Builders of packaging lines for furniture factories need a palletizing robot with its gripper, ready to stand on the factory floor. It lifts flat panels off conveyors, keeps them level, and lays them on floor pallets or on an upper conveyor tier. Panels are coated or raw chipboard, and sizes change within a shift, so a small panel must be held as safely as a large one. Stations may stand anywhere round the robot. It works three shifts in wood dust.

A supplier of machine components sells it to these builders. They put their own tools on it too, and their fitters must be able to change a drive on site. It is a middle-priced industrial machine: cost counts, but a stopped line costs more.

The maker has machining, turning, grinding, sheet-metal, welding, painting and assembly shops. It buys from iron, steel and light-metal foundries, forges, extruders, plastics moulders, gear cutters, electronics assemblers and catalogue suppliers.

| Need | Target or limit |
|---|---|
| Yearly volume | 600 |
| Payload, gripper included | 180 kg |
| Reach to tool axis | 3,195 mm |
| Panel | up to 2,000 × 600 mm, 60 kg |
| Lowest panel top | 150 mm above floor, 1.6 to 2.4 m from the robot's axis |
| Highest panel top | 2,000 mm above floor, 2.8 m from the axis |
| Swing | full 360°, at least 90°/s |
| Repeatability | ±0.5 mm |
| Overrun of main motions at full speed and load | stopped mechanically |
| Hold after vacuum or power fails | 10 s |
| Floor area, without supply lines | 1.5 × 1.5 m |
| Heaviest lift on site | 1,250 kg |
| Protection | IP65 |
| Tool face | ISO 9409-1-125-6-M10 |
| Site supplies | 400 V servo amplifiers and 24 V from a separate cabinet; vacuum of 0.6 bar by 32 mm hose |

# The design

**1. Level panels need five axes.** Three axes place the wrist, one keeps the flange level and one turns the panel.
- A sixth, rolling axis near the wrist would need a drive like A5's, about 24 kg. That adds 24 × 9.81 × 2.56 m = 600 N m at the shoulder and does nothing for a flat panel.
- Parallel rods could level the flange without a motor, but they lock before the forearm has turned 180°. A driven A5 turns 240°, which leaves builders free to place stations close in.

**2. Link lengths and stand.** The shoulder is 350 mm out from A1, the links are 1,350 and 1,220 mm, and the flange is 280 mm out and 250 mm down. With the link arm 5° above level and the forearm level, reach is 350 + 1,345 + 1,220 + 280 = 3,195 mm.

The cup lips hang 384 mm below the A5 axis. On the bare floor they would reach only 1,668 mm high at 2.8 m. An 820 mm pedestal raises that to 2,488 mm and still lets them down to 85 mm at 2.4 m. With a taller one-piece base the robot would weigh about 1,860 kg and break the lifting limit, so the pedestal is separate.

**3. Carrying the arm's weight.** At full reach the payload puts 180 × 9.81 × 2.845 = 5.0 kN m on the shoulder, and the arm adds an estimated 5 kN m. The A2 drive gives 5.6 kN m continuously, so it needs help.
- A counterweight giving 6.6 kN m at 0.5 m would weigh 1,350 kg.
- A coil spring of equal force and rate stores 11.5 kJ. At 200 J/kg that is 58 kg.
- A gas-charged hydraulic cylinder is estimated at 25 kg, so it wins.

Bore 63 and rod 32 leave 2,313 mm². At 162 bar this pulls with 37.5 kN on a 177 mm lever, or 6.6 kN m. Its 45 mm bearings turn on pins with 55 mm seats. The column pin is bent with 37.5 kN × 55 mm / 16,300 mm³ ≈ 126 MPa; both pins are of 42CrMo4.

**4. Drives.** All are brushless servos with brakes and cycloidal reducers. ±0.5 mm at full reach is a band of 1.1 arcminutes, so the reducers are ordered with under 1 arcminute of backlash.

| Axis | Needed | Continuous / peak, N m |
|---|---|---|
| A1 | swings an estimated 3,150 kg m²; peak torque reaches 90°/s in 0.4 s | 4,900 / 12,250 |
| A2 | 10.0 less 6.6 from the balancer = 3.4 kN m | 5,593 / 15,980 |
| A3 | payload 2,650 N m, arm about 1,300 | 4,900 / 12,250 |
| A5 | payload 490 N m, wrist about 150 | 1,054 / 3,062 |
| A6 | panel and gripper, about 39 kg m²; 31 rad/s² at peak | 490 / 1,225 |

Three equal main motors and two equal wrist motors keep spares few. Each reducer's main bearings are the joint's only bearings. Their tilting capacity must be confirmed by the supplier.

**5. Iron to the elbow, aluminium beyond.** A kilogram at the wrist costs about 26 N m at the shoulder. Forearm and swing frame are therefore A356 aluminium, while base, column and link arm are ductile iron.

The link arm's hard case is its stop: 240 kN × 0.23 m = 55 kN m. About 36 kN m of that reaches the slim section 1,000 mm out. Taken as a 240 × 146 mm box with 12 mm walls, it sees about 65 MPa, far below the 220 MPa at which even the softest ductile iron yields.

Where the A3 and A5 carriers are screwed to aluminium, the screws bear on hardened washers, and two spring pins a joint share the torque.

**6. Stopping after more than one turn.** A1 turns ±185°, so a fixed lug would block it. A dog under the column instead tips a finger 36° onto one of two buffers. The dog's hollow flanks are steep at the tip, so they lift a finger that leans toward them.

A2 and A3 stop on dowelled steel segments. Acetal buffers are crushed and then renewed. Estimated peaks are 290, 240 and 120 kN for A1 to A3, against dowels that shear at 400, 600 and 200 kN. A5 and A6 have software limits only.

**7. Getting power and vacuum through A1.** A hose of 42 mm would not bear being twisted, so the vacuum rises in a 40 mm pipe that turns on a swivel. Two cable bundles beside it twist over 570 mm: 185° / 0.57 m = 325° a metre, where the 5 mm cables bear 360.

The A1 motor stands 170 mm off the axis, behind a gear pair, which frees this passage. A6 uses the same layout for a rotary union. Conduit and hose then run in clamped loops past A2 and A3.

**8. Holding mixed panels.** Sixteen bars carry 96 cups of 42 mm. Each has a touch valve, so uncovered cups stay shut. On raw board the cups pull with an estimated 3,700 N. At a friction of 0.5 they hold 0.5 × (3,700 − 590) = 1,550 N sideways. Braking 60 kg at an estimated 18 m/s² asks for 1,100 N. But porous board calls for a safety factor of 2, and 0.5 × (3,700 / 2 − 590) = 630 N allows only 630 / 60 = 10.5 m/s². I set that as the controller's limit for every panel, also where A6 turns it. When power fails, braking at the estimated 18 m/s² exceeds this limit. Before release the stop must be made softer, by gentler brakes or by amplifiers that brake on stored power, and tests must show that it keeps to the limit. At full reach 90°/s takes 1.57² × 3.195 = 7.9 m/s² toward A1, which leaves √(10.5² − 7.9²) = 6.9 m/s² for braking.

Hose and ducts hold only 8 litres. Raw board lets in 96 × 3 / 60 × 10 = 48 litres in 10 s, so with these alone it would fall in under 1 s. The cups pull twice the panel's weight down to 0.2 bar, which asks for at least 48 / 0.4 = 120 litres.

The pedestal's shell encloses π / 4 × 0.766² × 0.765 = 0.35 m³, so the pedestal itself is the tank. Solid floor and top plates close it; they add 88 kg and are bent with 17 MPa at most. The site's hose joins it at a union with a non-return flap, and a second hose leads from it to the base. In 10 s on raw board the vacuum falls by 48 / 350 = 0.14 bar, from 0.6 to 0.46. Should the second hose come off, a flap at the base keeps only the 8 litres: raw board falls in under 1 s, and for a coated panel the leak must be measured first. That hose still needs a lock against coming off, or a store behind the flap.

**Making, at 600 a year**
- Large castings: sand cast on cores, with draft and 4 mm of stock on machined faces. Sheet covers close the core holes in the far faces of link arm and forearm.
- Pedestal: S235 plate and rolled shell, welded. The shell's two ports are faced and tapped before; the seams run all round, and each pedestal is tested for leaks. The ring under the base is faced afterwards, because welding distorts it; the anchor holes hold the pedestal meanwhile. Six holes outside the shell drain the room under the base.
- Bars and rails: 6063 extrusions. 9,600 bars of 585 mm are 5.6 km a year, enough for a die with the vacuum duct in it.
- Stop segments, finger and holder: S355 plate. The dowel holes of segments and holder are reamed together with those in the castings, once these are screwed together.
- Balancer: honed barrel welded to a cast steel foot; hard-chromed rod.
- Bought: motors, reducers with their gears, bearings, seals, accumulators, cups, valve, swivels and clamps.

**Assembly**
1. Screw the A1 reducer to the base; add stop finger and connector housing.
2. Lower the column on; fit cable tube, pipe, swivel and A1 motor.
3. Add the link arm with its A2 reducer, then the A2 motor.
4. Add the A3 reducer, forearm and motor, then the A5 reducer, the finished wrist and its motor.
5. Shrink the balancer pins in, push the balancer on and charge it.
6. Lay the motor harnesses, fill the oil, zero and test the robot on its own sole.
7. On site, anchor the pedestal, set the robot on two pins, screw it down with eight M24 bolts, then fit the gripper, vacuum valve, arm hose and the hose from pedestal to base.

For service, each motor leaves with its gear. Its brake goes too, so the arm must be slung or propped first; the model has no lock for this yet, and the service instructions must settle it. Zeroing notches and gauges sit in the links or in blocks pinned to them, so the zero survives a reducer change.

**Check against the brief**

| Target | Verdict |
|---|---|
| 600 a year, middle price | processes suit it; not costed, which must be done before release |
| Payload 180 kg | static torques met on all axes; bearing capacity to be confirmed |
| Reach | met, 3,195 mm |
| Panel 2,000 × 600 mm, 60 kg | cups span 1,675 × 510 mm; grip to be tested |
| Lowest panel top 150 mm | met, 85 mm at 2.4 m, the worst place |
| Highest panel top 2,000 mm | met, 2,488 mm |
| Swing | met without a panel, 370° at 105°/s; 90°/s with one at full reach hangs on the softer stop and the brake test |
| Repeatability | to be tested |
| Mechanical stops | to be tested |
| Hold 10 s | to be tested; by the sum, raw board still has 0.46 bar after 10 s, but not if the hose from the pedestal comes off |
| Floor area | met, 1.3 × 1.3 m |
| Heaviest lift | met, 1,093 kg |
| IP65 | to be tested |
| Three shifts | not shown; the life of reducers, balancer seals and twisted cables must be worked out from the line's cycle |
| Tool face | met: six M10 on 125 mm, pilot 80 mm, pin hole 10 mm |
| Site supplies | met: 400 V motors; 24 V brakes, valve and board; union for the 32 mm hose |

**Trade-offs I accept**
- Raw board leaks about 3 litres a minute at each cup, so nobody may stand under it. A fence must see to that, with gates that stay locked until the gripper is empty.
- Panels above 60 kg need a slower swing still, although the arm could carry 122 kg beside the 58 kg gripper.
- At its full 173°/s, A5 runs its motor almost at 4,500 rpm.
- The column's balancer boss and one forearm wall are thick enough to risk voids. The foundry must settle their feeding before patterns are released.

To the buyer: the model that follows doesn't have the fence. Its course and the locks of its gates must be worked out with the builder of the line, because they depend on where the stations stand. The fence must stand before the robot first runs on site. The softer stop and the brake test with a raw panel hold up the robot's release.

design.py (build123d, millimetres) builds the pieces and their assembly, and ends with product, the parts list, where each made piece names the folder of its shop programs. Its other words: bodies: what moves as one, the first standing still; joins: how the copies of a body hold; joints: a tree, each at 0 in the pose drawn; stops: copies that meet at the end of a range; loops: pins that close a linkage; couples: gears, screws, belts and cables; followers: pushed along until they touch; springs: their two ends; order: each copy with the way it comes from, and how far; show: about six seconds of the product at work; stands: false if it is held, hung or bolted down; mounted: what a wall, door or bench holds; pushed: stays until it is moved on; yearly: how many are made in a year; spec: the ratings, loads, sizes and flows of such a product; drives: what moves each axis; tools: tool points with their payload; unit: two parts of one bought reducer or screw; harnesses: wires and cables with their ends, holds and runs, cut to length; tolerances: datums, sizes and fits that matter, by piece. Part 1 of 5:

FILE: design.py
"""Five-axis palletizing robot, 180 kg at 3,195 mm, on a pedestal, with a vacuum gripper for panels."""

import functools
import math
from bisect import bisect
from collections import namedtuple
from itertools import accumulate

from build123d import *


# ---------------------------------------------------------------- patterns
# A seat is a Location on a finished face, with its z pointing out of the metal.
FLIP = Rot(180, 0, 0)
TO_FAR, TO_NEAR = Rot(-90, 0, 0), Rot(90, 0, 0)
TO_REAR, TO_FRONT = Plane.YZ.location, Plane.YZ.location * Rot(0, 180, 0)


def polar(r, angle, centre=(0, 0)):
    return centre[0] + r * math.cos(math.radians(angle)), centre[1] + r * math.sin(math.radians(angle))


def spaced(count, first=0):
    return [first + 360 * k / count for k in range(count)]


def ring(at, circle, angles):
    return [at * Rot(0, 0, a) * Pos(circle / 2, 0, 0) for a in angles]


def grid(at, xs, ys):
    return [at * Pos(x, y, 0) for x in xs for y in ys]


def lifted(seats, height):
    return [s * Pos(0, 0, height) for s in seats]


def behind(seats, thickness):
    """The same holes, seen from the other face of a wall."""
    return [s * Pos(0, 0, -thickness) * FLIP for s in seats]


# ---------------------------------------------------------------- axes
SHOULDER_X, SHOULDER_Z = -350, 675
LINK, FOREARM = 1350, 1220
WRIST_OUT, WRIST_DOWN = 280, 250
A1, A2, A3 = 5, -62, 131
A5, A6 = -(A2 + A3), -A1
POSE = {"A1": A1, "A2": A2, "A3": A3, "A5": A5, "A6": A6}
LIMITS = {"A1": (-185, 185), "A2": (-140, -5), "A3": (0, 155), "A5": (-150, 90), "A6": (-350, 350)}  # A5 keeps the flange level, from the forearm upright to the low inner corner
ZERO = {"A1": -20, "A2": -90, "A3": 90, "A5": 0, "A6": 0}  # where each gauge pin stands over its notch
SPEEDS = {"A1": 105, "A2": 107, "A3": 114, "A5": 173, "A6": 242}

STOCK = 4  # machining stock on castings
LEAD_IN = 1
PILOT_PLAY, PRESS, GROOVE = 0.04, 0.03, 2.4  # play of a pilot, interference of a press fit, depth of an O-ring groove
CORD, FACE_GROOVE = 3, 2.3  # an O-ring's cord, and its room between two faces
PITCH = {3: 0.5, 4: 0.7, 5: 0.8, 6: 1, 8: 1.25, 10: 1.5, 12: 1.75, 16: 2, 18: 2.5, 20: 2.5, 24: 3, 80: 2}
CLEARANCE = {3: 3.4, 4: 4.5, 5: 5.5, 6: 6.6, 8: 9, 10: 11, 12: 13.5, 16: 17.5, 20: 22, 24: 26}
COUNTERBORE = {6: 11, 8: 15, 10: 18, 12: 20, 16: 26}
COUNTERSUNK_HEAD = 2.24  # ISO 10642, in diameters
Pin = namedtuple("Pin", "d length wall")
SHEAR_PIN, WRIST_PIN = Pin(12, 35, 2.5), Pin(8, 20, 1.5)  # spring pins ISO 8752, which shear at 52 and 21 kN
STOP_DOWEL, GAUGE_DOWEL = Pin(12, 36, None), Pin(5, 16, 1)  # ISO 8734, hardened, which shears at 100 kN, and ISO 8752, slotted, which takes up the scatter of two blind holes

# ---------------------------------------------------------------- drives
Motor = namedtuple("Motor", "square length flange pilot circle screw shaft shaft_length key plugs kg rated peak amps")
MAIN_MOTOR = Motor(190, 285, 18, 180, 215, 12, 32, 58, 10, 1, 27, 28, 80, 20)  # IEC 60072 flange FF215
WRIST_MOTOR = Motor(126, 210, 12, 110, 130, 8, 24, 50, 8, -1, 9, 8, 24, 6)  # IEC 60072 flange FF130
MOTOR_SPIGOT, MOTOR_PLAY, KEY_HEIGHT, KEYWAY, SHAFT_SHOULDER = 4, 0.08, 3, 3.3, 8
GEAR_FIT = 0.012  # interference of a gear on its motor's shaft: the key takes the torque, and the hot gear slides home freely
SOCKETS, SOCKET_OUT, SOCKET_REACH = (0.6, 0.77), 12, 30  # power and resolver: place along the motor, height over it, length

# Cycloidal reducers: z = 0 is the carrier's face toward the motor
Reducer = namedtuple("Reducer", "flange pilot body carrier length front back case_circle case_screw case_angles carrier_circle carrier_screw carrier_angles sun hollow crank face_ring ratio rated")
BETWEEN_MOTOR_SCREWS = [side + a for side in spaced(4) for a in (-27, -9, 9, 27)]
THROUGH_POSTS = [post + a for post in spaced(3, 60) for a in (-24, -12, 0, 12, 24)]
R1 = Reducer(524, 456, 450, 380, 170, 101, 141, 490, 16, tuple(spaced(24, 7.5)), 346, 16, tuple(THROUGH_POSTS), 160, 124, 132, 305, 46, 4900)
R2 = Reducer(395, 350, 334, 280, 150, 26, 60, 372, 12, tuple(spaced(24, 7.5)), 240, 16, tuple(BETWEEN_MOTOR_SCREWS), 50, 0, 80, 74, 235, 7000)
R3 = Reducer(310, 272, 262, 228, 125, 22, 52, 291, 10, tuple(spaced(24, 7.5)), 208, 12, tuple(BETWEEN_MOTOR_SCREWS), 48, 0, 66, 74, 215, 4900)
R5 = Reducer(222, 188, 182, 158, 80, 18, 40, 205, 8, tuple(spaced(16)), 140, 8, tuple(BETWEEN_MOTOR_SCREWS), 38, 0, 47, 54, 155, 1225)
R6 = Reducer(236, 200, 196, 168, 72, 16, 38, 218, 8, tuple(spaced(12)[1:]), 140, 8, tuple(spaced(12, 15)), 84, 68, 62, 84, 31, 490)
CARRIER_SPIGOT, CASE_SPIGOT, SUN_BEARING = 6, 12, 20
REDUCER_PLAY, BEARING_SHOULDER = 0.12, 1.5
EFFICIENCY, REDUCER_PEAK = 0.85, 2.5  # a reducer bears 2.5 times its rating while the axis speeds up

Stage = namedtuple("Stage", "module pinion wheel width bore circle screw room pinion_room pinion_width pinion_depth")
STAGE1 = Stage(2.5, 24, 112, 25, 190, 215, 8, 294, 72, 31, 70)
STAGE6 = Stage(2, 26, 86, 20, 80, 98, 6, 182, 62, 27, 61)
WHEEL_SEAT, BACKLASH = 12, 0.05  # from the carrier's face to the centre gear; ground off each gear's teeth
OFFSET1, OFFSET6 = (s.module * (s.pinion + s.wheel) / 2 for s in (STAGE1, STAGE6))

# Where each reducer and motor sits, in the coordinates of the castings on its two sides
BASE_TOP = 215
SIDE2, SIDE3, SIDE5 = -10, 35, -45  # carrier faces, from the arm's middle plane
WALL1, WALL2, WALL3, WALL5, WALL6 = 76, 40, 112, 36, 64  # from carrier face to motor flange
FLANGE_THICK = 36
J1_BASE = Pos(0, 0, BASE_TOP + R1.back) * FLIP
J1_COLUMN = Rot(0, 0, 15) * J1_BASE
J2_COLUMN = Pos(SHOULDER_X, SIDE2, SHOULDER_Z) * TO_FAR
J2_LINK, J3_LINK = Pos(0, 0, SIDE2), Pos(LINK, 0, SIDE3)
J3_FOREARM, J5_FOREARM = Pos(0, 0, SIDE3) * Rot(0, 0, -10), Pos(FOREARM, 0, SIDE5)
J5_WRIST = Pos(0, SIDE5, 0) * TO_FAR * Rot(0, 0, -90)
J6_WRIST = Pos(-WRIST_OUT, 0, R6.length + FLANGE_THICK - WRIST_DOWN) * Rot(0, 0, -90) * FLIP
MOTOR1 = J1_COLUMN * Pos(OFFSET1, 0, -WALL1)
MOTOR2 = J2_COLUMN * Pos(0, 0, -WALL2)
MOTOR3 = J3_FOREARM * Pos(0, 0, -WALL3) * Rot(0, 0, -90)
MOTOR5 = J5_WRIST * Pos(0, 0, -WALL5)
MOTOR6 = J6_WRIST * Pos(OFFSET6, 0, -WALL6) * Rot(0, 0, -90)


def case_seats(r, joint):
    """The case's screws, on the face of the casting that they go into."""
    face = Pos(0, 0, r.front) if r is R6 else Pos(0, 0, r.back) * FLIP
    return ring(joint * face, r.case_circle, r.case_angles)


def carrier_seats(r, joint):
    """The carrier's screws, on the casting's face that the carrier lies on."""
    return ring(joint, r.carrier_circle, r.carrier_angles)


def carrier_pins(r, joint):
    """Two pins take the torque that the friction of the screws on aluminium doesn't."""
    return ring(joint, r.carrier_circle - 8, (45, 225))


def motor_seats(m, at):
    return ring(at * FLIP, m.circle, spaced(4, 45))


GRIP1, GRIP2, GRIP3, GRIP5 = 153, 22, 30, 22  # metal under the heads of the carrier screws
WASHER3_D, WASHER3_THICK, WASHER5_D, WASHER5_THICK = 20, 2, 16, 1.6  # hardened, under the screws that bear on aluminium
CARRIER_PINS = {R3: SHEAR_PIN, R5: WRIST_PIN}

# ---------------------------------------------------------------- pedestal and base
PEDESTAL = 820
FLOOR_SIDE, FLOOR_THICK = 1300, 25
TOP_D, TOP_THICK = 1120, 30
TOP_LAND_D, TOP_STOCK = 750, 2  # the middle of the top plate, under the hollow base, stays as rolled
SHELL_D, SHELL_WALL, SHELL_ARC = 790, 12, 359.9
# The closed pedestal is the vacuum tank, of 350 litres: the site's hose joins its lower port, and the robot's its upper one
PORT_FLAT, PORT_FLAT_D = 1.2, 58
SHELL_PORTS = [Rot(0, 0, -79) * Pos(SHELL_D / 2 - PORT_FLAT, 0, z) * TO_REAR for z in (395, 675)]
TOP_DRAINS = [Rot(0, 0, a) * Pos(384, y, 0) for a in (90, 180, 270) for y in (-156, 156)]  # outside the shell, they drain the room under the base
SHELL_HIGH = PEDESTAL - FLOOR_THICK - TOP_THICK
GUSSET_OUT, GUSSET_HIGH, GUSSET_THICK = 200, 300, 12
ANCHORS = [Rot(0, 0, a) * Pos(x, 580, FLOOR_THICK) for a in spaced(4) for x in (-480, -320, 320, 480)]

FOOTPRINT, FOOT_SIDE, FOOT_THICK = 830, 570, 35
# A trapezoid buttress rises from each side of the sole to a sharp shoulder; between two of them the wall steps back behind a foot
SHOULDER_HIGH, SHOULDER_BACK, RECESS, RECESS_FLANK = 138, 46, 32, 18


def buttress_face(z):
    return FOOTPRINT / 2 - SHOULDER_BACK * z / SHOULDER_HIGH


BASE_SKIN = [(-STOCK, buttress_face(-STOCK), 206), (SHOULDER_HIGH, buttress_face(SHOULDER_HIGH), 108), (190, 252, 71)]  # height, half size, half width of a buttress
BASE_ROOM = [(-STOCK - 40, 408, 220), (124, 355, 103), (168, 250, 70)]
BASE_RING_D, BASE_RING_Z = 536, 165
BASE_WINDOWS, WINDOW_Z = ((45, 88, 90), (135, -56, 154), (225, 56, 154), (315, -88, 90)), (58, 124)  # corner, shift along its wall, width; sill and lintel
SLOPE_FOOT, SLOPE_TOP = (Vector((half + side) / math.sqrt(2) - RECESS, 0, z) for z, half, side in BASE_SKIN[:2])
BASE_SPARE = Rot(0, 0, 225) * Pos(SLOPE_FOOT) * Rot(0, (SLOPE_FOOT - SLOPE_TOP).get_angle(Vector(1, 0, 0)), 0) * Pos(-105, -40, 0)  # a spare M8 for a cable clip, beside a window
BASE_BOLTS = [Rot(0, 0, a) * Pos(x, 372, FOOT_THICK) for a in spaced(4) for x in (-268, 268)]
BASE_PINS = [Pos(s * 322, s * 322, 0) for s in (-1, 1)]
BASE_PIN_D, BASE_PIN_SHANK = 20, 12  # DIN 6321
BAY_X, BAY_WIDE, BAY_FLOOR = 274, 420, 20  # the bay for the connector housing
FEET = ring(Pos(0, 0, FOOT_THICK), 916, spaced(4, -45))
BASE_LIFT = [at * Pos(0, 28, 0) for at in FEET]  # M20 for the eyebolts by which the whole robot is slung
EARTH_BOSS = FEET[0] * Pos(0, -21, 7)
EARTH, BOND = grid(EARTH_BOSS, [0], (-13, 13))  # one conductor under each screw
LUG_THICK, LOCK_THICK = 1.2, 1.4
FINGER_PAD, FINGER_PAD_THICK = Pos(-316, 0, 168), 36
FINGER_SCREWS, FINGER_PINS = grid(FINGER_PAD, [0], (-62, 62)), grid(FINGER_PAD, (-26, 26), (-46, 46))
BAY_WINDOW, BAY_WINDOW_AT = (232, 90), (20, 89)  # the way for cables and hose
SILL, SILL_SIZE = Pos(240, -20, 22) * FLIP, (32, 120, 20)  # under that window; the swivel's bracket hangs on it
SILL_SCREWS = grid(SILL, [0], (-40, 40))

HOUSING_OUTLINE = [(280, FOOT_THICK), (505, FOOT_THICK), (505, 250), (470, 285), (280, 285)]
HOUSING_WIDE, HOUSING_WALL, COVER_THICK, SIDE_THICK = 400, 7, 3, 4
HOUSING_FRONT, HOUSING_REAR = HOUSING_OUTLINE[0][0], HOUSING_OUTLINE[1][0]
SIDE_BOSSES = [(290, 150), (462, 46), (494, 46), (494, 245), (465, 274), (350, 274), (291, 274)]
SEAL_BOSSES = [(291, 62), (404, 46), (494, 146)]  # with their black screws the gasket is squeezed by 0.2 or more all round
HOUSING_BOSSES, BOSS_R, BOSS_LONG, KEY_WAY_D = SIDE_BOSSES + SEAL_BOSSES, 7, 24, 24
HOUSING_PADS = grid(Pos(0, 0, FOOT_THICK), [358], (-150, 150))
HOUSING_SCREWS = [s for at in HOUSING_PADS for s in grid(at, (-26, 26), [0])]
SIDE_SCREWS, SEAL_SCREWS = ([Pos(x, s * HOUSING_WIDE / 2, z) * turn for s, turn in ((-1, TO_NEAR), (1, TO_FAR)) for x, z in bosses] for bosses in (SIDE_BOSSES, SEAL_BOSSES))
PANEL = Pos(HOUSING_REAR, 0, 146) * TO_REAR
PANEL_SIZE, PANEL_WINDOW = (360, 190), (310, 150)
SEAM_X, SEAM_Y, SEAM_WIDE = 168, 85, 12  # the plate's screws stand on the middle line of its narrow gasket, so closely that it is pressed all round
PANEL_SCREWS = grid(PANEL, [k * SEAM_X / 2 for k in range(-2, 3)], (-SEAM_Y, SEAM_Y)) + grid(PANEL, (-SEAM_X, SEAM_X), [0])
PANEL_EARTH = PANEL * Pos(-SEAM_X, -50, 0)
GASKET_THICK, GASKET_GAP = 2, 1.6  # free and squeezed
CLAMP_BORE, TWIN = 42, 28  # it squeezes conduit and braided hose by 0.6; half the distance of two in a clamp
GROMMETS = grid(Pos(HOUSING_FRONT, 0, 98) * TO_FRONT, (-104, 0, 58), [0])
GROMMET_HOLE, GRIP = 50, 0.8  # every rubber bore is so much under the size of what it holds
MAIN_CABLE_D, WRIST_CABLE_D, SIGNAL_CABLE_D = 12, 9, 5
HOSE_D, HOSE_BORE = 42, 32
COLUMN_CORES_D, ARM_CORES_D, ARM_BUNDLE_D, A3_BUNDLE_D, WRIST_BUNDLE_D = 14.5, 17, 25, 18, 19  # each in its braid
# On the connector plate: motor connector, data socket, tool socket, vacuum union and resolver board
X30, X31, X91, UNION = Pos(-35, -42), Pos(-132, 45), Pos(120, 30), Pos(104, -42)
X30_SIZE, INSERT_Y, SOCKET_BACK = (184, 58), 39, 14
X30_SCREWS = grid(X30, (-86, 86), (-20, 20))
BOARD_SIZE, BOARD_THICK, STANDOFF = (190, 80), 1.6, 12
BOARD_AT = Pos(-15, 31, COVER_THICK - STANDOFF) * Rot(0, 180, 0)
BOARD_HOLES = grid(Location(), (-90, 0, 90), (-35, 35))
BOARD_POSTS = [BOARD_AT * s for s in BOARD_HOLES]

# ---------------------------------------------------------------- column
SHOULDER = (SHOULDER_X, SHOULDER_Z)
TABLE_D, TABLE_Z, TABLE_TOP = 536, BASE_TOP + R1.back - CARRIER_SPIGOT, 422
# One skin runs from the shoulder drum, round the A1 motor, to the tip of the tail: x, near, far, bottom, top, fullness, widest line
COLUMN_ROWS = [(-590, -212, 352, 425, 915, 6, 675), (-240, -218, 322, 384, 884, 6, 640), (-110, -226, 268, 364, 792, 6, 585), (0, -232, 244, 360, 706, 6, 538), (100, -218, 240, 360, 640, 6, 502),
               (200, -176, 240, 370, 596, 5.5, 484), (300, -104, 240, 398, 578, 5, 488), (410, -38, 238, 444, 584, 4.5, 514), (535, 24, 226, 496, 586, 4, 541)]
COLUMN_ENDS, COLUMN_LEAN = dict(start=(240, "y"), end=(24, "flat")), 0.22
DRUM_BACK, LINK_ROOM = -8, [(-700, 300), (10, 300), (10, 412), (330, 610), (330, 1000), (-700, 1000)]  # on the far side it is cut back for the link arm
FLANK_WINDOW = [(40, 590), (108, 452), (250, 446), (250, 506), (150, 556)]  # it shows the A1 motor's flange
BETWEEN_ROOMS = [(70, 300), (260, 300), (260, 700), (200, 700), (200, 500), (70, 500)]  # beside the motor's well there is no room for a core
FEED_RIB = (150, 108, 130)  # half of it lies in the drum; the seat of A2 is fed through it while it freezes
DRUM_SPARE = Pos(-30, -234, 548) * Rot(90 - math.degrees(math.atan(COLUMN_LEAN)), 0, 0)
COLUMN_WALL, POCKET_D, POCKET_NOSE_D, POCKET_NOSE = 13, 324, 150, 142
CABLE_WELL_D, MOTOR_WELL_D = 182, 298
CABLE_WAY, CABLE_WAY_D = Rot(0, 0, 217) * Pos(0, 0, 575), 86  # from the cable well to the pocket of the A2 motor
TAIL_EYE, TAIL_PORT = Pos(385, 70, 540), Pos(474, 80, 530) * TO_NEAR
MOTOR1_THREAD, MOTOR1_HOLE = 20, 23  # the holes for the A1 motor's screws end blind in the roof of the gear room, which holds oil
TUBE1_D, TUBE1_BORE, TUBE1_CIRCLE, TUBE1_FLANGE, TUBE1_RINGS = 120, 110, 142, 8, (-56, 160)
LINER_BORE, LINER_COLLAR = 90, 5  # of the plastic liner in that tube; the gap round the pipe is too narrow for one bundle to ride up on the other
TUBE1_SCREWS = ring(Pos(0, 0, R1.length), TUBE1_CIRCLE, spaced(4, 45))
BALANCER_FACE, BALANCER_Y = 250, 305
PIVOT, CRANK = (435, 545), 185
PIN_D, PIN_SEAT, PIN_DEPTH, PIN_BOSS, PIN_FILLET = 45, 55, 60, 94, 2
COLUMN_PIN = Pos(PIVOT[0], BALANCER_FACE, PIVOT[1]) * TO_FAR
# A2 and A3 each stop on a dowelled steel segment, which meets two cast lugs through buffers.
# A buffer is a block of acetal that is crushed at 100 MPa and then renewed. With 180 kg at full reach and speed, it stops
# A1's 5.3 kJ in 28 mm with 290 kN, A2's 4.1 kJ in 24 mm with 240 kN, and A3's 1.1 kJ in 12 mm with 120 kN.
Buffer = namedtuple("Buffer", "d high")
BUFFER, BUFFER3, BUFFER_THREAD, BUFFER_STUD, OVERRUN = Buffer(40, 50), Buffer(32, 35), 12, 14, 1.5  # they touch so many degrees past the limits
Stop = namedtuple("Stop", "r span screw circle angles sunk pins")
STOP2 = Stop(230, (-69, -1), 10, 426, (-59, -35, -11), 0, tuple(polar(213, a) for a in (-65, -53, -47, -23, -17, -5)))
STOP3 = Stop(205, (165, 195), 12, 410, (174.5, 185.5), 13, ((-191, -38), (-191, 38)))
STOP_THICK, STOP_WIDE = 40, 58
LUG2_WIDE, LUG2_HIGH, LUG2_LONG, LUG2_INWARD = 46, 57, 105, 60  # each runs out in a buttress, away from its buffer and along the drum's rim
LUGS2 = {side: J2_COLUMN * Rot(0, 0, 180 - limit + end + side * OVERRUN) * Pos(STOP2.r, side * (BUFFER.high + 2), LUG2_HIGH) * Rot(0, 0, 90 * side) for end, limit, side in zip(STOP2.span, LIMITS["A2"][::-1], (-1, 1))}
CARRIER_PLATE_SCREWS = ring(Pos(0, 0, TABLE_Z) * FLIP, 502, (-82, -67, -52))
COLUMN_LIFT, LIFT_BOSS_D = [Pos(SHOULDER_X, -36, SHOULDER_Z + 244), Pos(338, 168, 584)], 38  # M16 for eyebolts, as on the link arm's tip

# ---------------------------------------------------------------- link arm and forearm: x along the link, z along its axes
LINK_MID, LINK_WALL = 160, 12
LINK_ROWS = [(x, -half, half, near, far, 5, LINK_MID) for x, half, near, far in
             [(-218, 218, 58, 242), (30, 214, 58, 242), (230, 180, 60, 242), (470, 150, 68, 240), (720, 132, 78, 238), (1000, 120, 90, 236), (1150, 124, 94, 238), (1320, 147, 94, 242), (1499, 149, 94, 242)]]
LINK_ENDS = dict(start=(218, "z"), end=(149, "z"))
HUB2_D, HUB3_D = 456, 320
HUB_COVER_D, CORE_COVER_D = 220, 130
LINK_COVERS = [(Pos(0, 0, BALANCER_FACE), HUB_COVER_D), (Pos(730, 0, BALANCER_FACE), CORE_COVER_D), (Pos(LINK - 10, 0, BALANCER_FACE), HUB_COVER_D)]  # over the core holes
COVER_RIM = 22
LINK_VENT, LINK_VENT_D = Pos(925, 0, 88) * FLIP, 40  # the open core hole in the near face
LINK_PIN, CRANK_BOSS_DEEP = Pos(0, CRANK, BALANCER_FACE), 170  # the boss runs down to the reducer's flange, and feeds it while it freezes
LINK_LIFT = Pos(LINK + HUB3_D / 2 + 1, 0, LINK_MID + 22) * TO_REAR
LINK_CLAMPS = [Pos(500, -20, BALANCER_FACE), Pos(980, 0, BALANCER_FACE)]
STOP3_PAD = J3_LINK * Pos(-STOP3.r, 0, R3.back) * FLIP
LUG3_D, LUG3_TOP, LUG3_FLAT = 64, 80, 24
BUFFERS3 = [Rot(0, 0, end + limit + side * OVERRUN) * Pos(STOP3.r - 10, side * BUFFER3.high, LUG3_TOP - BUFFER3.d / 2) * Rot(0, 0, -90 * side) * TO_REAR for end, limit, side in zip(STOP3.span, LIMITS["A3"], (-1, 1))]
LUGS3 = [at * Pos(0, BUFFER3.d / 2, -LUG3_FLAT) * TO_FAR for at in BUFFERS3]

FOREARM_SLOPE, FOREARM_MID, FOREARM_WALL = 4, -14, 10  # the parting rises toward the wrist
FOREARM_ROWS = [(x, low, top, near, far, n, FOREARM_MID + x * math.tan(math.radians(FOREARM_SLOPE))) for x, low, top, near, far, n in
                [(-212, 118, 134, -48, 0, 3), (-185, 84, 143, -64, 22, 4), (-130, 20, 150, -69, 31, 5), (-60, -70, 156, -70, 33, 6), (30, -135, 160, -70, 33, 6), (130, -138, 160, -70, 35, 6), (260, -118, 152, -64, 45, 6),
                 (530, -86, 128, -38, 72, 5), (800, -72, 108, -4, 98, 5), (1010, -80, 102, 22, 114, 5), (1150, -94, 100, 34, 118, 5), (1230, -96, 96, 38, 116, 5)]]
ELBOW_D, TIP_D, TIP_FAR = 304, 230, 126
FOREARM_COVERS = [(Pos(600, 20, 86), CORE_COVER_D), (Pos(1000, 10, 122), CORE_COVER_D)]  # over the core holes
FOREARM_CLAMPS = [Pos(315, 106, 60) * Rot(0, 0, -30), Pos(712, 15, 98) * Rot(0, 0, -10)]
POST_D, POST_HIGH = 40, 85
Clip = namedtuple("Clip", "long high screws")
CLIP, HOSE_CLIP = Clip(50, 36, (-16.5, 16.5)), Clip(71, 58, (-26, 26))  # DIN 3015-1, groups 3 and 5
FOREARM_CLIP = Pos(185, 100, SIDE3 - WALL3) * FLIP * Rot(0, 0, 115)

# ---------------------------------------------------------------- wrist: origin on A5, axes as the column's
CUP_D, CUP_POCKET_D, CUP_NEAR = 224, 180, -122
GEARCASE_D, GEARCASE_NOSE_D = 262, 184
GEARCASE_TOP, GEARCASE_SEAT = MOTOR6.position.Z, J6_WRIST.position.Z - R6.front
GEARCASE_BOTTOM, GEARCASE_PARTING, SWING_WALL = -178, -120, 14
SWING_GATE = Pos(-WRIST_OUT, -OFFSET6 - 24, GEARCASE_BOTTOM) * FLIP
FLANGE_RIM_D, FLANGE_RIM = R6.carrier + 16, 16
NECK_ROWS = [(-270, -186, 70, -172, -90, 4, -130), (-200, -178, 20, -166, -66, 4, -116), (-150, -160, -36, -144, -10, 4, -77), (-105, -136, -46, -112, 44, 4, -34), (-50, -117, -48, -88, 78, 4, -5)]
TUBE6_D, PASSAGE, TUBE6_SEAT, SEAL6_D, SEAL6_WIDE = 65, 60, 22, 85, 10
WRIST_BRACKET_SCREWS = ring(Pos(-WRIST_OUT, 0, GEARCASE_TOP), 208, (140, 190))
GEARCASE_LID = Pos(-WRIST_OUT, 0, GEARCASE_TOP)
WRIST_CLIP = GEARCASE_LID * Pos(68, 62, 0) * Rot(0, 0, 90)  # it lies low, so that the forearm passes over it
# A bent bracket on the gear case carries the hose's last clamp, and the vacuum valve on its leg
STAND_THICK, STAND_BEND = 8, 14  # of all bent plates
BRACKET_OUT, BRACKET_LEG, BRACKET_FOOT = 146, 46, [(-70, -38), (-70, 30), (-46, 138), (-110, 172), (-120, 154), (-116, 50)]
VALVE_SIZE, PORT_HIGH, HOSE_TAIL = (62, 76, 110), STAND_THICK + HOSE_CLIP.high / 2, 70
HOSE_CLAMP, VALVE_AT = Pos(-88, 140, STAND_THICK) * Rot(0, 0, 62), Pos(-BRACKET_OUT, 0, -BRACKET_LEG)
VALVE_SCREWS = grid(Pos(0, 0, 16) * TO_FRONT, (-22, 22), [0])
VALVE_IN = VALVE_AT.inverse() * HOSE_CLAMP * Rot(0, 0, -6) * Pos(-HOSE_TAIL, 0, HOSE_CLIP.high / 2) * Rot(0, 0, -6) * TO_REAR
VALVE_SOCKET, VALVE_SIGNAL = Pos(-46, -20, VALVE_SIZE[2]), Pos(-16, 0, VALVE_SIZE[2])
# Vacuum and the sensor's leads pass A6 in a rotary union, with a pipe on each side of it; each socket is given by its floor
SWIVEL_D, SWIVEL_PLAY, SWIVEL_HEAD, SWIVEL_HIGH, SWIVEL_FOOT = 50, 0.16, 64, 82, 126
SWIVEL_SCREWS = grid(Location(), (-55, 55), [0])
FEED_D, FEED_BORE, FEED_SOCKET, FEED_BOSS = 25, 21, 14, 31
VALVE_OUT = Pos(-FEED_SOCKET, 0, BRACKET_LEG + PORT_HIGH) * TO_REAR
SWIVEL_IN, SWIVEL_OUT = Pos(-34, 0, PORT_HIGH) * TO_FRONT, Pos(-14, 0, -38) * TO_FRONT
VALVE_PIPE = BRACKET_OUT + FEED_SOCKET + SWIVEL_IN.position.X
SLIP_RING_IN, SLIP_RING_OUT = Pos(0, 0, SWIVEL_HIGH), Pos(SWIVEL_D / 2, 0, -40) * TO_REAR
BRACKET_THICK = 10

# ---------------------------------------------------------------- through A1, and the cable stand
# The vacuum rises in a pipe that turns with the column, on a swivel in the base; so no hose is twisted.
# Beside it the motors' loose cores and the thin signal cables run from a clamp in the base to the jaws of a stand. 570 mm of them lie along
# the axis: 325 degrees a metre at the end of the range, where a 5 mm cable bears 360 and a core 640.
Stand = namedtuple("Stand", "high wide foot screws")
COLUMN_STAND = Stand(260, 70, 62, ((36, -16), (36, 16)))
JAW_DEEP, CAP_DEEP, JAW_WIDE, JAW_THICK, JAW_GAP, JAW_SCREW_Y, BUSH_Y, BUSH_D = 62, 30, 136, 20, 1, 26, 47, 28
STAND1 = Rot(0, 0, 140) * Pos(JAW_DEEP, 0, TABLE_TOP + 8)
JAWS = Pos(-JAW_DEEP, 0, COLUMN_STAND.high - JAW_THICK / 2)
JAW_SCREWS = grid(TO_FRONT, (-JAW_SCREW_Y, JAW_SCREW_Y), [0])
PIPE_D, PIPE_WALL, PIPE_Z, PIPE_LONG, PIPE_SOCKET, FITTING_D, GLUE_GAP = 40, 2, 104, 610, 20, 50, 0.1
AXIS_SWIVEL, AXIS_SWIVEL_D, AXIS_SWIVEL_HIGH = Pos(0, 0, SILL.position.Z) * Rot(0, 0, 35), 60, 76
AXIS_SWIVEL_IN, AXIS_SWIVEL_SCREWS = Pos(52, 0, 30) * TO_REAR, grid(Location(), [0], (-40, 40))
PIPE_ELBOW, PIPE_ELBOW_OUT = Pos(0, 0, PIPE_Z + PIPE_LONG) * Rot(0, 0, -55), Pos(48, 0, 22) * TO_REAR
BASE_CLAMP = Pos(165, -TWIN, SILL.position.Z)


def stand_screws(stand):
    return [Pos(p) for p in stand.screws]


def clip_screws(at, size=CLIP):
    return grid(at, [0], size.screws)


def radial(joint, r, z, angles):
    return [joint * Rot(0, 0, a) * Pos(r, 0, z) * TO_REAR for a in angles]


# Oil plugs, M12 x 1.5; A1 drains from the foot of its reducer's case and A6 through the tool flange
DRAIN1, DRAIN6 = radial(Location(), R1.flange / 2, 118, [240]), radial(Location(), FLANGE_RIM_D / 2, FLANGE_RIM / 2, [180])
PLUGS = {"base": [J1_BASE * at for at in DRAIN1],
         "column": [Pos(*polar(120, a), TABLE_TOP + 0.5) for a in (115, 165)],
         "link": radial(J2_LINK, HUB2_D / 2 - 1.5, R2.back + 22, (135, 240)) + radial(J3_LINK, HUB3_D / 2 - 1, R3.back + 21, (75, 270)),
         "forearm": radial(J5_FOREARM, TIP_D / 2 + 0.5, R5.back + 22, (146, 214)),
         "wrist": radial(J6_WRIST, GEARCASE_D / 2 + 0.5, -20, (120, 225))}

# Zeroing: a probe screwed on a cartridge presses its pin on the other link of the joint, and finds the bottom of a notch there.
# Every cartridge and notch sits in a link's own metal or in a block dowelled to it, so the zero outlasts a change of reducer or stop
GAUGE_REACH, NOTCH_LONG, NOTCH_DEEP = 54, 10, 2  # from the cartridge's seat to the face with the notch
GAUGE_BLOCK, GAUGE_DROP = (24, 48, 52), 39  # the cartridge of A6 sits in a block that hangs beside the tool flange
BLOCK_GAUGE, BLOCK_SCREWS, BLOCK_PINS = Pos(GAUGE_BLOCK[0] / 2, 0, GAUGE_DROP) * TO_REAR, grid(Location(), [0], (-16, 16)), [Pos(s * 6, s * 7) for s in (-1, 1)]
GAUGE1_ANGLE, GAUGE2_ANGLE, GAUGE3_ANGLE, GAUGE6_ANGLE, GAUGE1_R, GAUGE2_R, GAUGE3_R, GAUGE5_R = -58, -62, 56, -90, 284, 246, 186, 130
EAR1_THICK, EAR2_THICK, EAR2_D = 19, 10, 30
BLOCK6 = Pos(-WRIST_OUT, 0, GEARCASE_BOTTOM) * Rot(0, 0, GAUGE6_ANGLE) * Pos((FLANGE_RIM_D - GAUGE_BLOCK[0]) / 2 + GAUGE_REACH, 0, 0) * FLIP
GAUGE1 = Rot(0, 0, GAUGE1_ANGLE) * Pos(GAUGE1_R, 0, TABLE_Z + EAR1_THICK)  # in an ear of the turntable
GAUGE2 = J2_LINK * Rot(0, 0, GAUGE2_ANGLE) * Pos(GAUGE2_R, 0, R2.back + EAR2_THICK)  # in an ear of the link arm; its stem passes the stop segment with 2 to spare
GAUGE3, GAUGE3_SUNK = Pos(LINK, 0, LUG3_TOP + GAUGE_REACH) * Rot(0, 0, GAUGE3_ANGLE) * Pos(GAUGE3_R, 0, 0), 30  # in an ear of the link arm
GAUGE5 = Pos(GAUGE5_R, SIDE5 + R5.back - GAUGE_REACH, 0) * TO_NEAR
GAUGES = {"column": [GAUGE1], "link": [GAUGE2, GAUGE3], "wrist": [GAUGE5, BLOCK6 * BLOCK_GAUGE]}
ACROSS = Rot(0, 0, 90)
BLOCK1 = Rot(0, 0, GAUGE1_ANGLE - ZERO["A1"]) * Pos(GAUGE1_R, 0, BASE_TOP)
NOTCH1, NOTCH_BLOCK_GRIP = [Pos(0, 0, GAUGE1.position.Z - GAUGE_REACH - BASE_TOP)], GAUGE_BLOCK[2]  # on a block that stands on the base
NOTCH2 = ring(J2_COLUMN * Pos(0, 0, R2.back + EAR2_THICK - GAUGE_REACH), 2 * GAUGE2_R, [180 - ZERO["A2"] + GAUGE2_ANGLE])  # on a boss of the column
NOTCH3 = ring(Pos(0, 0, LUG3_TOP), 2 * GAUGE3_R, [GAUGE3_ANGLE + ZERO["A3"]])  # on the forearm's stop lug
NOTCH5 = ring(J5_FOREARM * Pos(0, 0, R5.back) * FLIP, 2 * GAUGE5_R, [180 + ZERO["A5"]])  # on a boss of the forearm
NOTCH6 = [at * ACROSS for at in radial(Location(), FLANGE_RIM_D / 2, FLANGE_THICK - WRIST_DOWN - GEARCASE_BOTTOM + GAUGE_DROP, [-GAUGE6_ANGLE - ZERO["A6"]])]  # in the tool flange's rim

# Holes by which large pieces are screwed to the machine's table; they drain the hollows later
FIXTURE_D = 6.6
RING_FIXTURE, FOOT_FIXTURE = [polar(R1.case_circle / 2, a) for a in (75, 105, 255, 285)], [polar(412, a) for a in spaced(4, 45)]
TABLE_FIXTURE = [polar(215, a) for a in (112, 160, 335)]
LINK_FIXTURE = [(x, y) for x in (262, 1085) for y in (-45, 45)]
FOREARM_FIXTURE = [(270, -40), (270, 70), (900, -25), (900, 50)]
GEARCASE_FIXTURE = [(-166, -120), (-152, -84)]
FLANGE_FIXTURE = [polar(52, a) for a in (60, 240)]

# ---------------------------------------------------------------- A1 stop and conduit carrier
# A dog under the column tips the finger by FINGER_TIP degrees, until it lies on a buffer; so A1 turns more than once round.
# The dog's tip then bears right behind the buffer, so the finger is squeezed and hardly bent; it stays in the dog's way for 7 kJ.
FINGER_R, FINGER_LONG, FINGER_WIDE, FINGER_THICK, FINGER_HUB, FINGER_TIP = 334, 134, 40, 40, 54, 36
FINGER_PLAY, PIVOT_D, PIVOT_SHOULDER, PIVOT_THREAD, PIVOT_STUD = 0.8, 25, 50, 20, 27  # the room of the wave washer; ISO 7379
HOLDER_FOOT, HOLDER_PIVOT, HOLDER_BUFFER = (80, 330, 24), 32, 103
DOG_SIZE, DOG_TIP, DOG_SLOT, DOG_GRIP = (60, 92, 72), 16, 14, 15  # the dog is let into a cast heel of the turntable, which takes its push
DOG_HOLLOW = 90  # the radius of its flanks: they are steep at the tip, so they lift a finger that leans toward them and don't lock on it
DOG = Pos(332, 0, TABLE_Z + DOG_SLOT) * FLIP
DOG_SCREWS = grid(Location(), [0], (-28, 28))
HEEL_END, HEEL_WIDE = 364, 132
FINGER = Pos(-FINGER_R + FINGER_THICK / 2, 0, FINGER_PAD.position.Z + HOLDER_PIVOT) * TO_FRONT
HOLDER = FINGER_PAD * Pos(HOLDER_FOOT[0] / 2, 0, HOLDER_PIVOT) * TO_FRONT
FINGER_BUFFERS = [Rot(0, 0, -s * FINGER_TIP) * Pos(s * (FINGER_WIDE / 2 + BUFFER.high), HOLDER_BUFFER, FINGER_THICK / 2) * turn for s, turn in ((1, TO_FRONT), (-1, TO_REAR))]
COLUMN_CLAMPS = [Pos(366, -73, 501) * Rot(0, 0, 28) * Rot(81, 0, -28), Pos(110, 385, TABLE_Z) * Rot(0, 0, 180)]  # on the tail's flank, and on the carrier
CLAMP_SIZE, CLAMP_PLATE = (30, 106, 27), 7  # one half of a twin clamp and its cover plate, DIN 3015-3, group 5

# ---------------------------------------------------------------- balancer: origin on the column's pin, z toward the crank
CRANK_AT = polar(CRANK, 90 + A2, SHOULDER)
BALANCER_LONG = math.dist(PIVOT, CRANK_AT)
BALANCER_COLUMN = Pos(PIVOT[0], BALANCER_Y, PIVOT[1]) * Rot(0, math.degrees(math.atan2(CRANK_AT[0] - PIVOT[0], CRANK_AT[1] - PIVOT[1])), 0)
# The oil acts on the piston's ring side: charged to 105 bar with the link arm upright, it pulls with 38 kN at 162 bar and carries 6,700 N m at full reach
SHORTEST, STROKE = 608, 266  # the piston stays clear of the head even with no buffer left between the A2 stop and its lug
CYLINDER_BORE, BARREL_D, ROD_D, ROD_THREAD, PISTON_LONG = 63, 80, 32, 24, 50
ROD_GROUND = ROD_D - 0.06  # f7 once it is chromed; the guide bush closes to H7 as it is pressed in
ROD_FLATS, FLATS_LONG, RELIEF_R = 27, 20, 2  # held by these flats, the rod takes the piston (by a pin spanner) and the eye with 300 N m each
# The barrel is welded to the cast foot; the head screws on it with M80 x 2 and seals on its nose
BARREL_Z, FOOT_SPIGOT, WELD_BEVEL, NOSE_D, NOSE_LONG, HEAD_THREAD = 48, 4, 5, 76, 18, 20
HEAD_D, HEAD_LONG, HEAD_CONE, BARREL_SEAT = 96, 84, 50, HEAD_THREAD + NOSE_LONG
BARREL_LONG, BARREL_THREAD = FOOT_SPIGOT + STROKE + PISTON_LONG, HEAD_THREAD + 4
HEAD_Z = BARREL_Z + BARREL_LONG - BARREL_SEAT
SPLAY, PORT_ANGLES, PORT_SUNK, TEE_HIGH, TEE_BRANCH = 20, (0, 110), 3, 28, 56  # the ports stand on the head's cone, so the accumulators lean away from the barrel
HEAD_PORTS = [Rot(0, 0, a) * Pos(HEAD_D / 2, 0, HEAD_CONE) * Rot(0, -SPLAY, 0) * Pos(-PORT_SUNK, 0, 16) * TO_REAR for a in PORT_ANGLES]
TEE_TOP, TEE_END = Pos(0, 0, TEE_HIGH + 18), Pos(0, -TEE_BRANCH, TEE_HIGH) * TO_NEAR
LIP_SQUEEZE = 0.8  # of a sealing lip, a side
ROD_SEAL, ROD_GUIDE, PISTON_SEAL = (42, 10), (38, 25), (21, 29, 53)  # seat and depth; from, to and root of the groove
PISTON_WIPER = (6, 12, 55)  # a felt ring on the air side keeps the bore clean and oiled
BREATHER = Pos(-48, 0, BARREL_Z - 12) * TO_FRONT  # the room behind the piston breathes downward, through a filter
CUFF = 15  # of the bellows: one on the rod, one on the guide bush, which stands out by as much
FOLDS, FOLD_WALL, BELLOWS_VENT = 13, 4, 6  # the wall is measured along the radius; the vent, with its sieve, is under the middle fold
PISTON_HOLE = 40
EYE_LONG, EYE_NECK, ROD_END = 96, 42, 32
# Sealed roller bearings, each between a shoulder and a retaining ring DIN 472; that in the rod's eye aligns itself
Bearing = namedtuple("Bearing", "d wide groove ring")
FOOT_BEARING, EYE_BEARING, RING_PLAY = Bearing(75, 40, 78, 2.5), Bearing(85, 28, 88.5, 3), 0.15
Eye = namedtuple("Eye", "d wide bearing")
FOOT_EYE, ROD_EYE, EYE_SUNK = Eye(104, 60, FOOT_BEARING), Eye(114, 48, EYE_BEARING), 2
ROD_LONG = SHORTEST - EYE_LONG - BARREL_Z - FOOT_SPIGOT - PISTON_LONG
PISTON_Z = BARREL_Z + FOOT_SPIGOT + BALANCER_LONG - SHORTEST
PIN_COLLAR_D, PIN_SHOULDER_D, RETAINER_THICK = 68, 54, 6

# ---------------------------------------------------------------- gripper: origin on the flange's face
TOOL_D, TOOL_CIRCLE, TOOL_PILOT, TOOL_DOWEL = 160, 125, 80, 10  # ISO 9409-1-125-6-M10
TOOL_ANGLES = spaced(6, 30)
ADAPTER_SIZE = (600, 500, 15)
RING_SCREW = Rot(0, 0, 30) * Pos(0, 1 - TOOL_PILOT / 2, -19.5) * TO_NEAR
RAIL_LONG, RAIL_WIDE, RAIL_HIGH, RAIL_DUCT, RAIL_SLOT, RAIL_SINK = 1800, 80, 40, 18, 20, 24
RAIL_Y, MANIFOLD_Y = 210, 115
BAR, BAR_FROM, BAR_TO, BAR_DUCT, BAR_DUCT_Z = 45, -335, 250, 14, -28
BARS_X = [-825 + 100 * k for k in range(9)] + [100 + 125 * k for k in range(7)]
# 96 cups pull with 4,000 N at 0.6 bar of vacuum, and with 3,700 N on porous board that leaks 3 litres a minute at each.
# With the safety factor of 2 that porous board calls for, a panel of 60 kg bears 10.5 m/s2, which is the controller's limit.
# A cup stays shut unless it lies on the panel, so a smaller panel gets the full vacuum
CUPS_Y = [-312 + 102 * k for k in range(6)]
PROFILE_WALL, BAR_SPINE = 2, 16
ADAPTER_SCREWS_X, ADAPTER_SCREWS_Y = (-270, -135, 0, 135, 270), (-RAIL_Y - RAIL_SLOT, -RAIL_Y + RAIL_SLOT, MANIFOLD_Y + RAIL_SLOT, RAIL_Y + RAIL_SLOT)
INLET_X, SENSOR_X, SENSOR_Y, STRIP_THICK, END_THICK = -370, 662, -40, 10, 4
STRIP_SCREWS_Y = (-RAIL_Y - RAIL_SLOT, RAIL_Y + RAIL_SLOT)
END_SCREWS_Y = [y - RAIL_SLOT for y in (-RAIL_Y, MANIFOLD_Y, RAIL_Y)]
SLEEVE_D, SENSOR_HIGH = 10, 24
# The gripper's hose leaves an elbow in the adapter plate, curls up and drops on the manifold's inlet, which a deep bracket stays.
# All of it turns with A6 and passes under the wrist; so it doesn't hang on the valve
RISER, RISER_THREAD, RISER_STUD, RISER_OUT = Pos(-204, 0, 0), 26, ADAPTER_SIZE[2] + 9, Rot(0, 0, 250) * Pos(34, 0, 28) * TO_REAR
SOCKET_IN = Pos(20, 0, SWIVEL_OUT.position.Z) * TO_REAR
GRIPPER_PIPE = SWIVEL_OUT.position.X - (RISER * SOCKET_IN).position.X
INLET_THREAD, INLET_NECK, INLET_BEND, INLET_ANGLE, INLET_NOSE, INLET_TURN = 20, 50, 36, 45, 16, 195
INLET_MOUTH = Pos(INLET_BEND, 0, INLET_NECK) * Rot(0, INLET_ANGLE, 0) * Pos(-INLET_BEND, 0, INLET_NOSE)
INLET_CLAMP = Pos(INLET_X + HOSE_CLIP.high / 2, MANIFOLD_Y, 18) * Rot(0, -90, 0)
STAY, STAY_LONG, STAY_HIGH, STAY_FOOT, STAY_WING, STAY_RELIEF = Pos(INLET_CLAMP.position.X, 40, 0), 132, 118, (88, 72), 114, 6
STAY_SCREWS = grid(Pos(STAY_LONG - STAY_FOOT[0] / 2, 50, 0), (-26, 26), [0])


# ---------------------------------------------------------------- features
Feature = namedtuple("Feature", "kind seats size depth extra")
_open = []


def piece(make):
    """Builds a piece once, and keeps with it the list of its machined features."""
    @functools.cache
    @functools.wraps(make)
    def build(*sizes):
        _open.append([])
        shape = make(*sizes)
        shape.features = _open.pop()
        return shape
    return build


def spun(outline, fillets=None):
    """A body of revolution about z from (radius, z) corners; fillets: {corner's number: radius}."""
    with BuildPart() as part:
        with BuildSketch(Plane.XZ) as half:
            Polygon(*outline, align=None)
            for k, r in (fillets or {}).items():
                fillet(half.vertices().sort_by_distance((*outline[k], 0))[0], r)
        revolve(axis=Axis.Z)
    return part.part


def rod(d, z0, z1, bore=0):
    return spun([(bore / 2, z0), (d / 2, z0), (d / 2, z1), (bore / 2, z1)])


def pad(d, deep, flare=20):
    """A cast boss with its stock, under a seat."""
    return spun([(0, STOCK), (d / 2, STOCK), (d / 2 + (deep + STOCK) * math.tan(math.radians(flare)), -deep), (0, -deep)])


def machine(tool, *feature):
    feature = Feature(*feature)
    _open[-1].append(feature)
    add([s * tool for s in feature.seats], mode=Mode.SUBTRACT)


def faced(seats, d, inner=0, above=STOCK):
    """A round face that stands free."""
    machine(rod(d, 0, above + 1), "face", seats, d, above, inner)


def planed(seats, length, width, above=STOCK):
    """An oblong face that stands free."""
    machine(Solid.make_box(length, width, above + 1, Plane((-length / 2, -width / 2, 0))), "plane", seats, (length, width), above, None)


def sunk(seats, d, depth, cored=0):
    """A counterbore, spot face or round pocket; cored: the hole that is there before."""
    machine(rod(d, -depth, 0), "sink", seats, d, depth, cored)


def bored(seats, d, depth, cored=0):
    """An H7 seat with its lead-in."""
    machine(spun([(0, 0), (d / 2 + LEAD_IN, 0), (d / 2, -LEAD_IN), (d / 2, -depth), (0, -depth)]), "bore", seats, d, depth, cored)


def pocket(at, length, width, depth, radius):
    """An oblong window with round corners."""
    with BuildPart() as tool:
        with BuildSketch():
            RectangleRounded(length, width, radius)
        extrude(amount=-depth)
    machine(tool.part, "pocket", [at], (length, width, radius), depth, None)


def point(d):
    return d / 2 / math.tan(math.radians(70))

def drilled(seats, d, depth, kind="drill"):
    machine(spun([(0, 0), (d / 2, 0), (d / 2, -depth), (0, -depth - point(d))]), kind, seats, d, depth, None)


def tapped(seats, m, depth, hole=None, pitch=None):
    """A thread, and under it the rest of its core hole."""
    pitch = pitch or PITCH[m]
    core, hole = m - pitch, hole or depth + 3 * pitch
    machine(spun([(0, 0), (m / 2, 0), (m / 2, -depth), (core / 2, -depth), (core / 2, -hole), (0, -hole - point(core))]), "tap", seats, m, depth, (pitch, hole))


def pinned(seats, pin=SHEAR_PIN):
    """The holes for one half of each pin: drilled for a spring pin, reamed for a dowel."""
    drilled(seats, pin.d, pin.length / 2 + 1, "drill" if pin.wall else "ream")


def vee(length, depth):
    """What a pointed cutter of 90 degrees takes on its way along x."""
    with BuildPart() as part:
        with BuildSketch(Plane.XY.offset(0.1 - depth)):
            SlotCenterToCenter(length, 0.2)
        extrude(amount=depth + 1, taper=-45)
    return part.part


def notched(seats, length=NOTCH_LONG, depth=NOTCH_DEEP):
    machine(vee(length, depth), "notch", seats, length, depth, None)


def pin_core():
    return spun([(0, -PIN_DEPTH), (PIN_SEAT / 2 - STOCK - 2, -PIN_DEPTH), (PIN_SEAT / 2 - STOCK, STOCK + 1), (0, STOCK + 1)])


def pin_seat(at, thread):
    """The seat of a balancer pin, with room for the pin's fillet."""
    cored = PIN_SEAT - 2 * STOCK - 4
    faced([at], PIN_BOSS + 4, cored)
    sunk([at], PIN_SEAT + 2 * PIN_FILLET + 1, PIN_FILLET, cored)
    bored(lifted([at], -PIN_FILLET), PIN_SEAT, PIN_DEPTH - PIN_FILLET, cored)
    tapped(lifted([at], -PIN_DEPTH), 12, thread)


def motor_seat(m, at, room, depth, cored=0, thread=None, hole=None):
    """Pilot with room for an O-ring, screw holes and the way in for the shaft."""
    sunk([at * FLIP], room, depth, cored)
    bored([at * FLIP], m.pilot, MOTOR_SPIGOT + FACE_GROOVE, room)
    tapped(motor_seats(m, at), m.screw, thread or 1.5 * m.screw + 3, hole)


def carrier_seat(r, joint, wall, grip, cored, washer=0):
    """Pilot of the carrier, the seat of the O-ring that keeps the oil from its screws, and these, sunk from the motor's side."""
    bored([joint * Pos(0, 0, CARRIER_SPIGOT)], r.carrier, CARRIER_SPIGOT, cored)
    sunk([joint], r.face_ring + 2 * CORD, FACE_GROOVE, cored)
    sunk(behind(carrier_seats(r, joint), wall), max(COUNTERBORE[r.carrier_screw], washer + 1), wall - grip)
    drilled(carrier_seats(r, joint), CLEARANCE[r.carrier_screw], grip + 1)
    if r in CARRIER_PINS:
        pinned(carrier_pins(r, joint), CARRIER_PINS[r])


def core_print(d):
    """The core's way out, under a cover of this size."""
    return spun([(0, -50), (d / 2 - COVER_RIM, -50), (d / 2 - COVER_RIM - 4, 70), (0, 70)])


def cover_screws(at, d):
    return ring(at, d - COVER_RIM, spaced(6 if d > 200 else 4, 45))


# ---------------------------------------------------------------- sculpted bodies
def cross_section(x, y0, y1, z0, z1, n, mid, slope, shear):
    """The outline across X at x: y0 to y1 wide at height mid, z0 to z1 high. n: 2 an ellipse, 6 nearly square. Both halves lean in from mid by slope, the draft, and the whole leans toward +y by shear."""
    y, half, edges = (y0 + y1) / 2, (y1 - y0) / 2, []
    for high in (z1 - mid, z0 - mid):
        lean = min(slope * abs(high), 0.6 * half)
        turns = [k * math.pi / 400 for k in range(401)]
        rise = [abs(math.sin(t)) ** (2 / n) if 0 < k < 400 else 0 for k, t in enumerate(turns)]
        fine = [(x, y + shear * high * r + (half - lean * r) * math.copysign(abs(math.cos(t)) ** (2 / n), math.cos(t)), mid + high * r) for t, r in zip(turns, rise)]
        run = [0, *accumulate(math.dist(a, b) for a, b in zip(fine, fine[1:]))]
        spots = [(bisect(run, s := run[-1] * k / 16) - 1, s) for k in range(1, 16)]
        points = [Vector(fine[0]), *(Vector(fine[i]) + (Vector(fine[i + 1]) - Vector(fine[i])) * ((s - run[i]) / (run[i + 1] - run[i])) for i, s in spots), Vector(fine[-1])]
        ways = [Vector(0, way * shear * high - lean, way * high).normalized() * (run[-1] / 16) for way in (1, -1)]
        edges.append(Edge.make_spline(points, ways, parameters=list(range(17)), scale=False))
    return Wire(edges)


def rounded(s, depth, how):
    """Rows that close the end s over depth: a barrel about "y" or "z", or "flat" with an edge of that radius."""
    x, y0, y1, z0, z1, n, mid = s
    y, out = (y0 + y1) / 2, []
    for f in (0.12, 0.2, 0.3, 0.4, 0.5, 0.6, 0.7, 0.8, 0.87, 0.93, 0.97, 0.99, 1):
        fy, fz = {"y": ((1 - (1 - f * f) ** (n / 2)) ** (1 / n), f), "z": (f, 1 - (1 - f) ** 4 * 1.3), "flat": (1, 1)}[how]
        edge = abs(depth) * (1 - f) * (how == "flat")
        out.append((x + depth * (1 - math.sqrt(1 - f * f)), y + (y0 - y) * fy + edge, y + (y1 - y) * fy - edge, mid + (z0 - mid) * fz + edge, mid + (z1 - mid) * fz - edge, 2 + (n - 2) * f ** 1.5 if how == "y" else n, mid))
    return out


def even(rows):
    """Rows at even steps, on curves that pass through the given ones and never overshoot them."""
    steps = [math.hypot(b[0] - a[0], max(abs(v - u) for u, v in zip(a[1:5], b[1:5]))) for a, b in zip(rows, rows[1:])]
    rates = [[(v - u) / h for u, v in zip(a, b)] for a, b, h in zip(rows, rows[1:], steps)]
    slopes = [rates[0], *([2 * p * q / (p + q) if p * q > 0 else 0 for p, q in zip(a, b)] for a, b in zip(rates, rates[1:])), rates[-1]]
    out, count = [], min(max(round(sum(steps) / 30), 12), 40)
    for i in range(count):
        s, k = i * sum(steps) / (count - 1), 0
        while k < len(steps) - 1 and s > steps[k]:
            s, k = s - steps[k], k + 1
        t, h = s / steps[k], steps[k]
        out.append([(1 + 2 * t) * (1 - t) ** 2 * a + t * (1 - t) ** 2 * h * p + t * t * (3 - 2 * t) * b + t * t * (t - 1) * h * q for a, b, p, q in zip(rows[k], rows[k + 1], slopes[k], slopes[k + 1])])
    return out


def sculpted(rows, wall=0, start=None, end=None, draft=1.5, shear=0):
    """A smooth solid along X through rows (x, y0, y1, z0, z1, n, mid); with wall, the room inside it. start, end: (depth, how) closes that end."""
    rows = [(x, y0 + wall, y1 - wall, z0 + wall, z1 - wall, n, mid) for x, y0, y1, z0, z1, n, mid in rows]
    for way, how in ((1, start), (-1, end)):
        if how:
            first, *rest = rows[::way]
            rows = (rounded((first[0] + way * wall, *first[1:]), way * (how[0] - wall), how[1]) + rest)[::way]
    rows = even(rows)
    near = [(rows[max(k - 1, 0)], rows[min(k + 1, len(rows) - 1)]) for k in range(len(rows))]
    steep = [min(math.hypot(1, max(abs(b[1] - a[1]), abs(b[2] - a[2])) / (b[0] - a[0])), 4) for a, b in near]
    return Solid.make_loft([cross_section(*r, math.tan(math.radians(draft)) * s, shear) for r, s in zip(rows, steep)])


def inset(points, by):
    """An anticlockwise outline, moved inward."""
    out = []
    for a, p, b in zip(points[-1:] + points[:-1], points, points[1:] + points[:1]):
        u, v = (Vector(p) - Vector(a)).normalized(), (Vector(b) - Vector(p)).normalized()
        shift = (u + v) * (by / (1 + u.dot(v)))
        out.append((p[0] - shift.Y, p[1] + shift.X))
    return out


def outline_on(plane, points, radius):
    with BuildSketch(plane) as sketch:
        Polygon(*points, align=None)
        fillet(sketch.vertices(), radius)
    return sketch.sketch.face()


def egg(big, small, apart):
    """Two circles of these diameters, the small one out along x, and the tangents between them."""
    a = math.degrees(math.acos((big - small) / 2 / apart))
    with BuildSketch() as sketch:
        with BuildLine():
            back = CenterArc((0, 0), big / 2, a, 360 - 2 * a)
            front = CenterArc((apart, 0), small / 2, -a, 2 * a)
            Line(back @ 1, front @ 0)
            Line(front @ 1, back @ 0)
        make_face()
    return sketch.face()


def ear(d, long, z0, z1):
    """A cast ear round the origin that grows out of a wall toward -x; it is widest at z1."""
    with BuildPart() as part:
        with BuildSketch(Plane.XY.offset(z1)):
            SlotCenterPoint((-long / 2, 0), (0, 0), d)
        extrude(amount=z0 - z1, taper=2)
    return part.part


def octagon(z, half, side, radius=24):
    corners = [(half, -side), (half, side), (side, half), (-side, half), (-half, side), (-half, -side), (-side, -half), (side, -half)]
    return outline_on(Plane.XY.offset(z), corners, radius)


def buttressed(z, half, side):
    """Four buttresses, and the recessed walls between them."""
    x, y = half - (RECESS + RECESS_FLANK) / math.sqrt(2), side - (RECESS - RECESS_FLANK) / math.sqrt(2)
    corners = [Vector(p).rotate(Axis.Z, a) for a in spaced(4) for p in ((half, side), (x, y), (y, x), (side, half))]
    return outline_on(Plane.XY.offset(z), [(p.X, p.Y) for p in corners], 10)


# ---------------------------------------------------------------- base
@functools.cache
def base_skin():
    with BuildPart() as part:
        loft([buttressed(*row) for row in BASE_SKIN], ruled=True)
        add(spun([(0, BASE_RING_Z - 30), (BASE_RING_D / 2 + 3, BASE_RING_Z - 30), (BASE_RING_D / 2, BASE_TOP + STOCK), (0, BASE_TOP + STOCK)]))
        loft([octagon(z, buttress_face(z), FOOT_SIDE / 2, 50) for z in (-STOCK, FOOT_THICK + 1)], ruled=True)
        with BuildSketch(Plane.XY.offset(BAY_FLOOR)):
            with Locations((BAY_X + 150, 0)):
                RectangleRounded(292, BAY_WIDE, 6)
        extrude(amount=BASE_TOP, taper=-1.5, mode=Mode.SUBTRACT)
        with BuildSketch(*lifted(HOUSING_PADS, STOCK)):
            RectangleRounded(76, 24, 8)
        extrude(amount=BAY_FLOOR - FOOT_THICK - STOCK - 1, taper=-8)
        with BuildSketch(Plane(FINGER_PAD).offset(STOCK)):
            RectangleRounded(*HOLDER_FOOT[:2], 12)
        extrude(amount=-140, taper=-2)
        with BuildSketch(Plane(BLOCK1 * Pos(-12, 0, STOCK))):
            RectangleRounded(GAUGE_BLOCK[0] + 32, GAUGE_BLOCK[1] + 8, 8)
        extrude(amount=-100, taper=-2)
        with BuildSketch(Plane(EARTH_BOSS).offset(STOCK)):
            SlotOverall(50, 22, rotation=90)
        extrude(amount=-12, taper=-8)
    return part.part
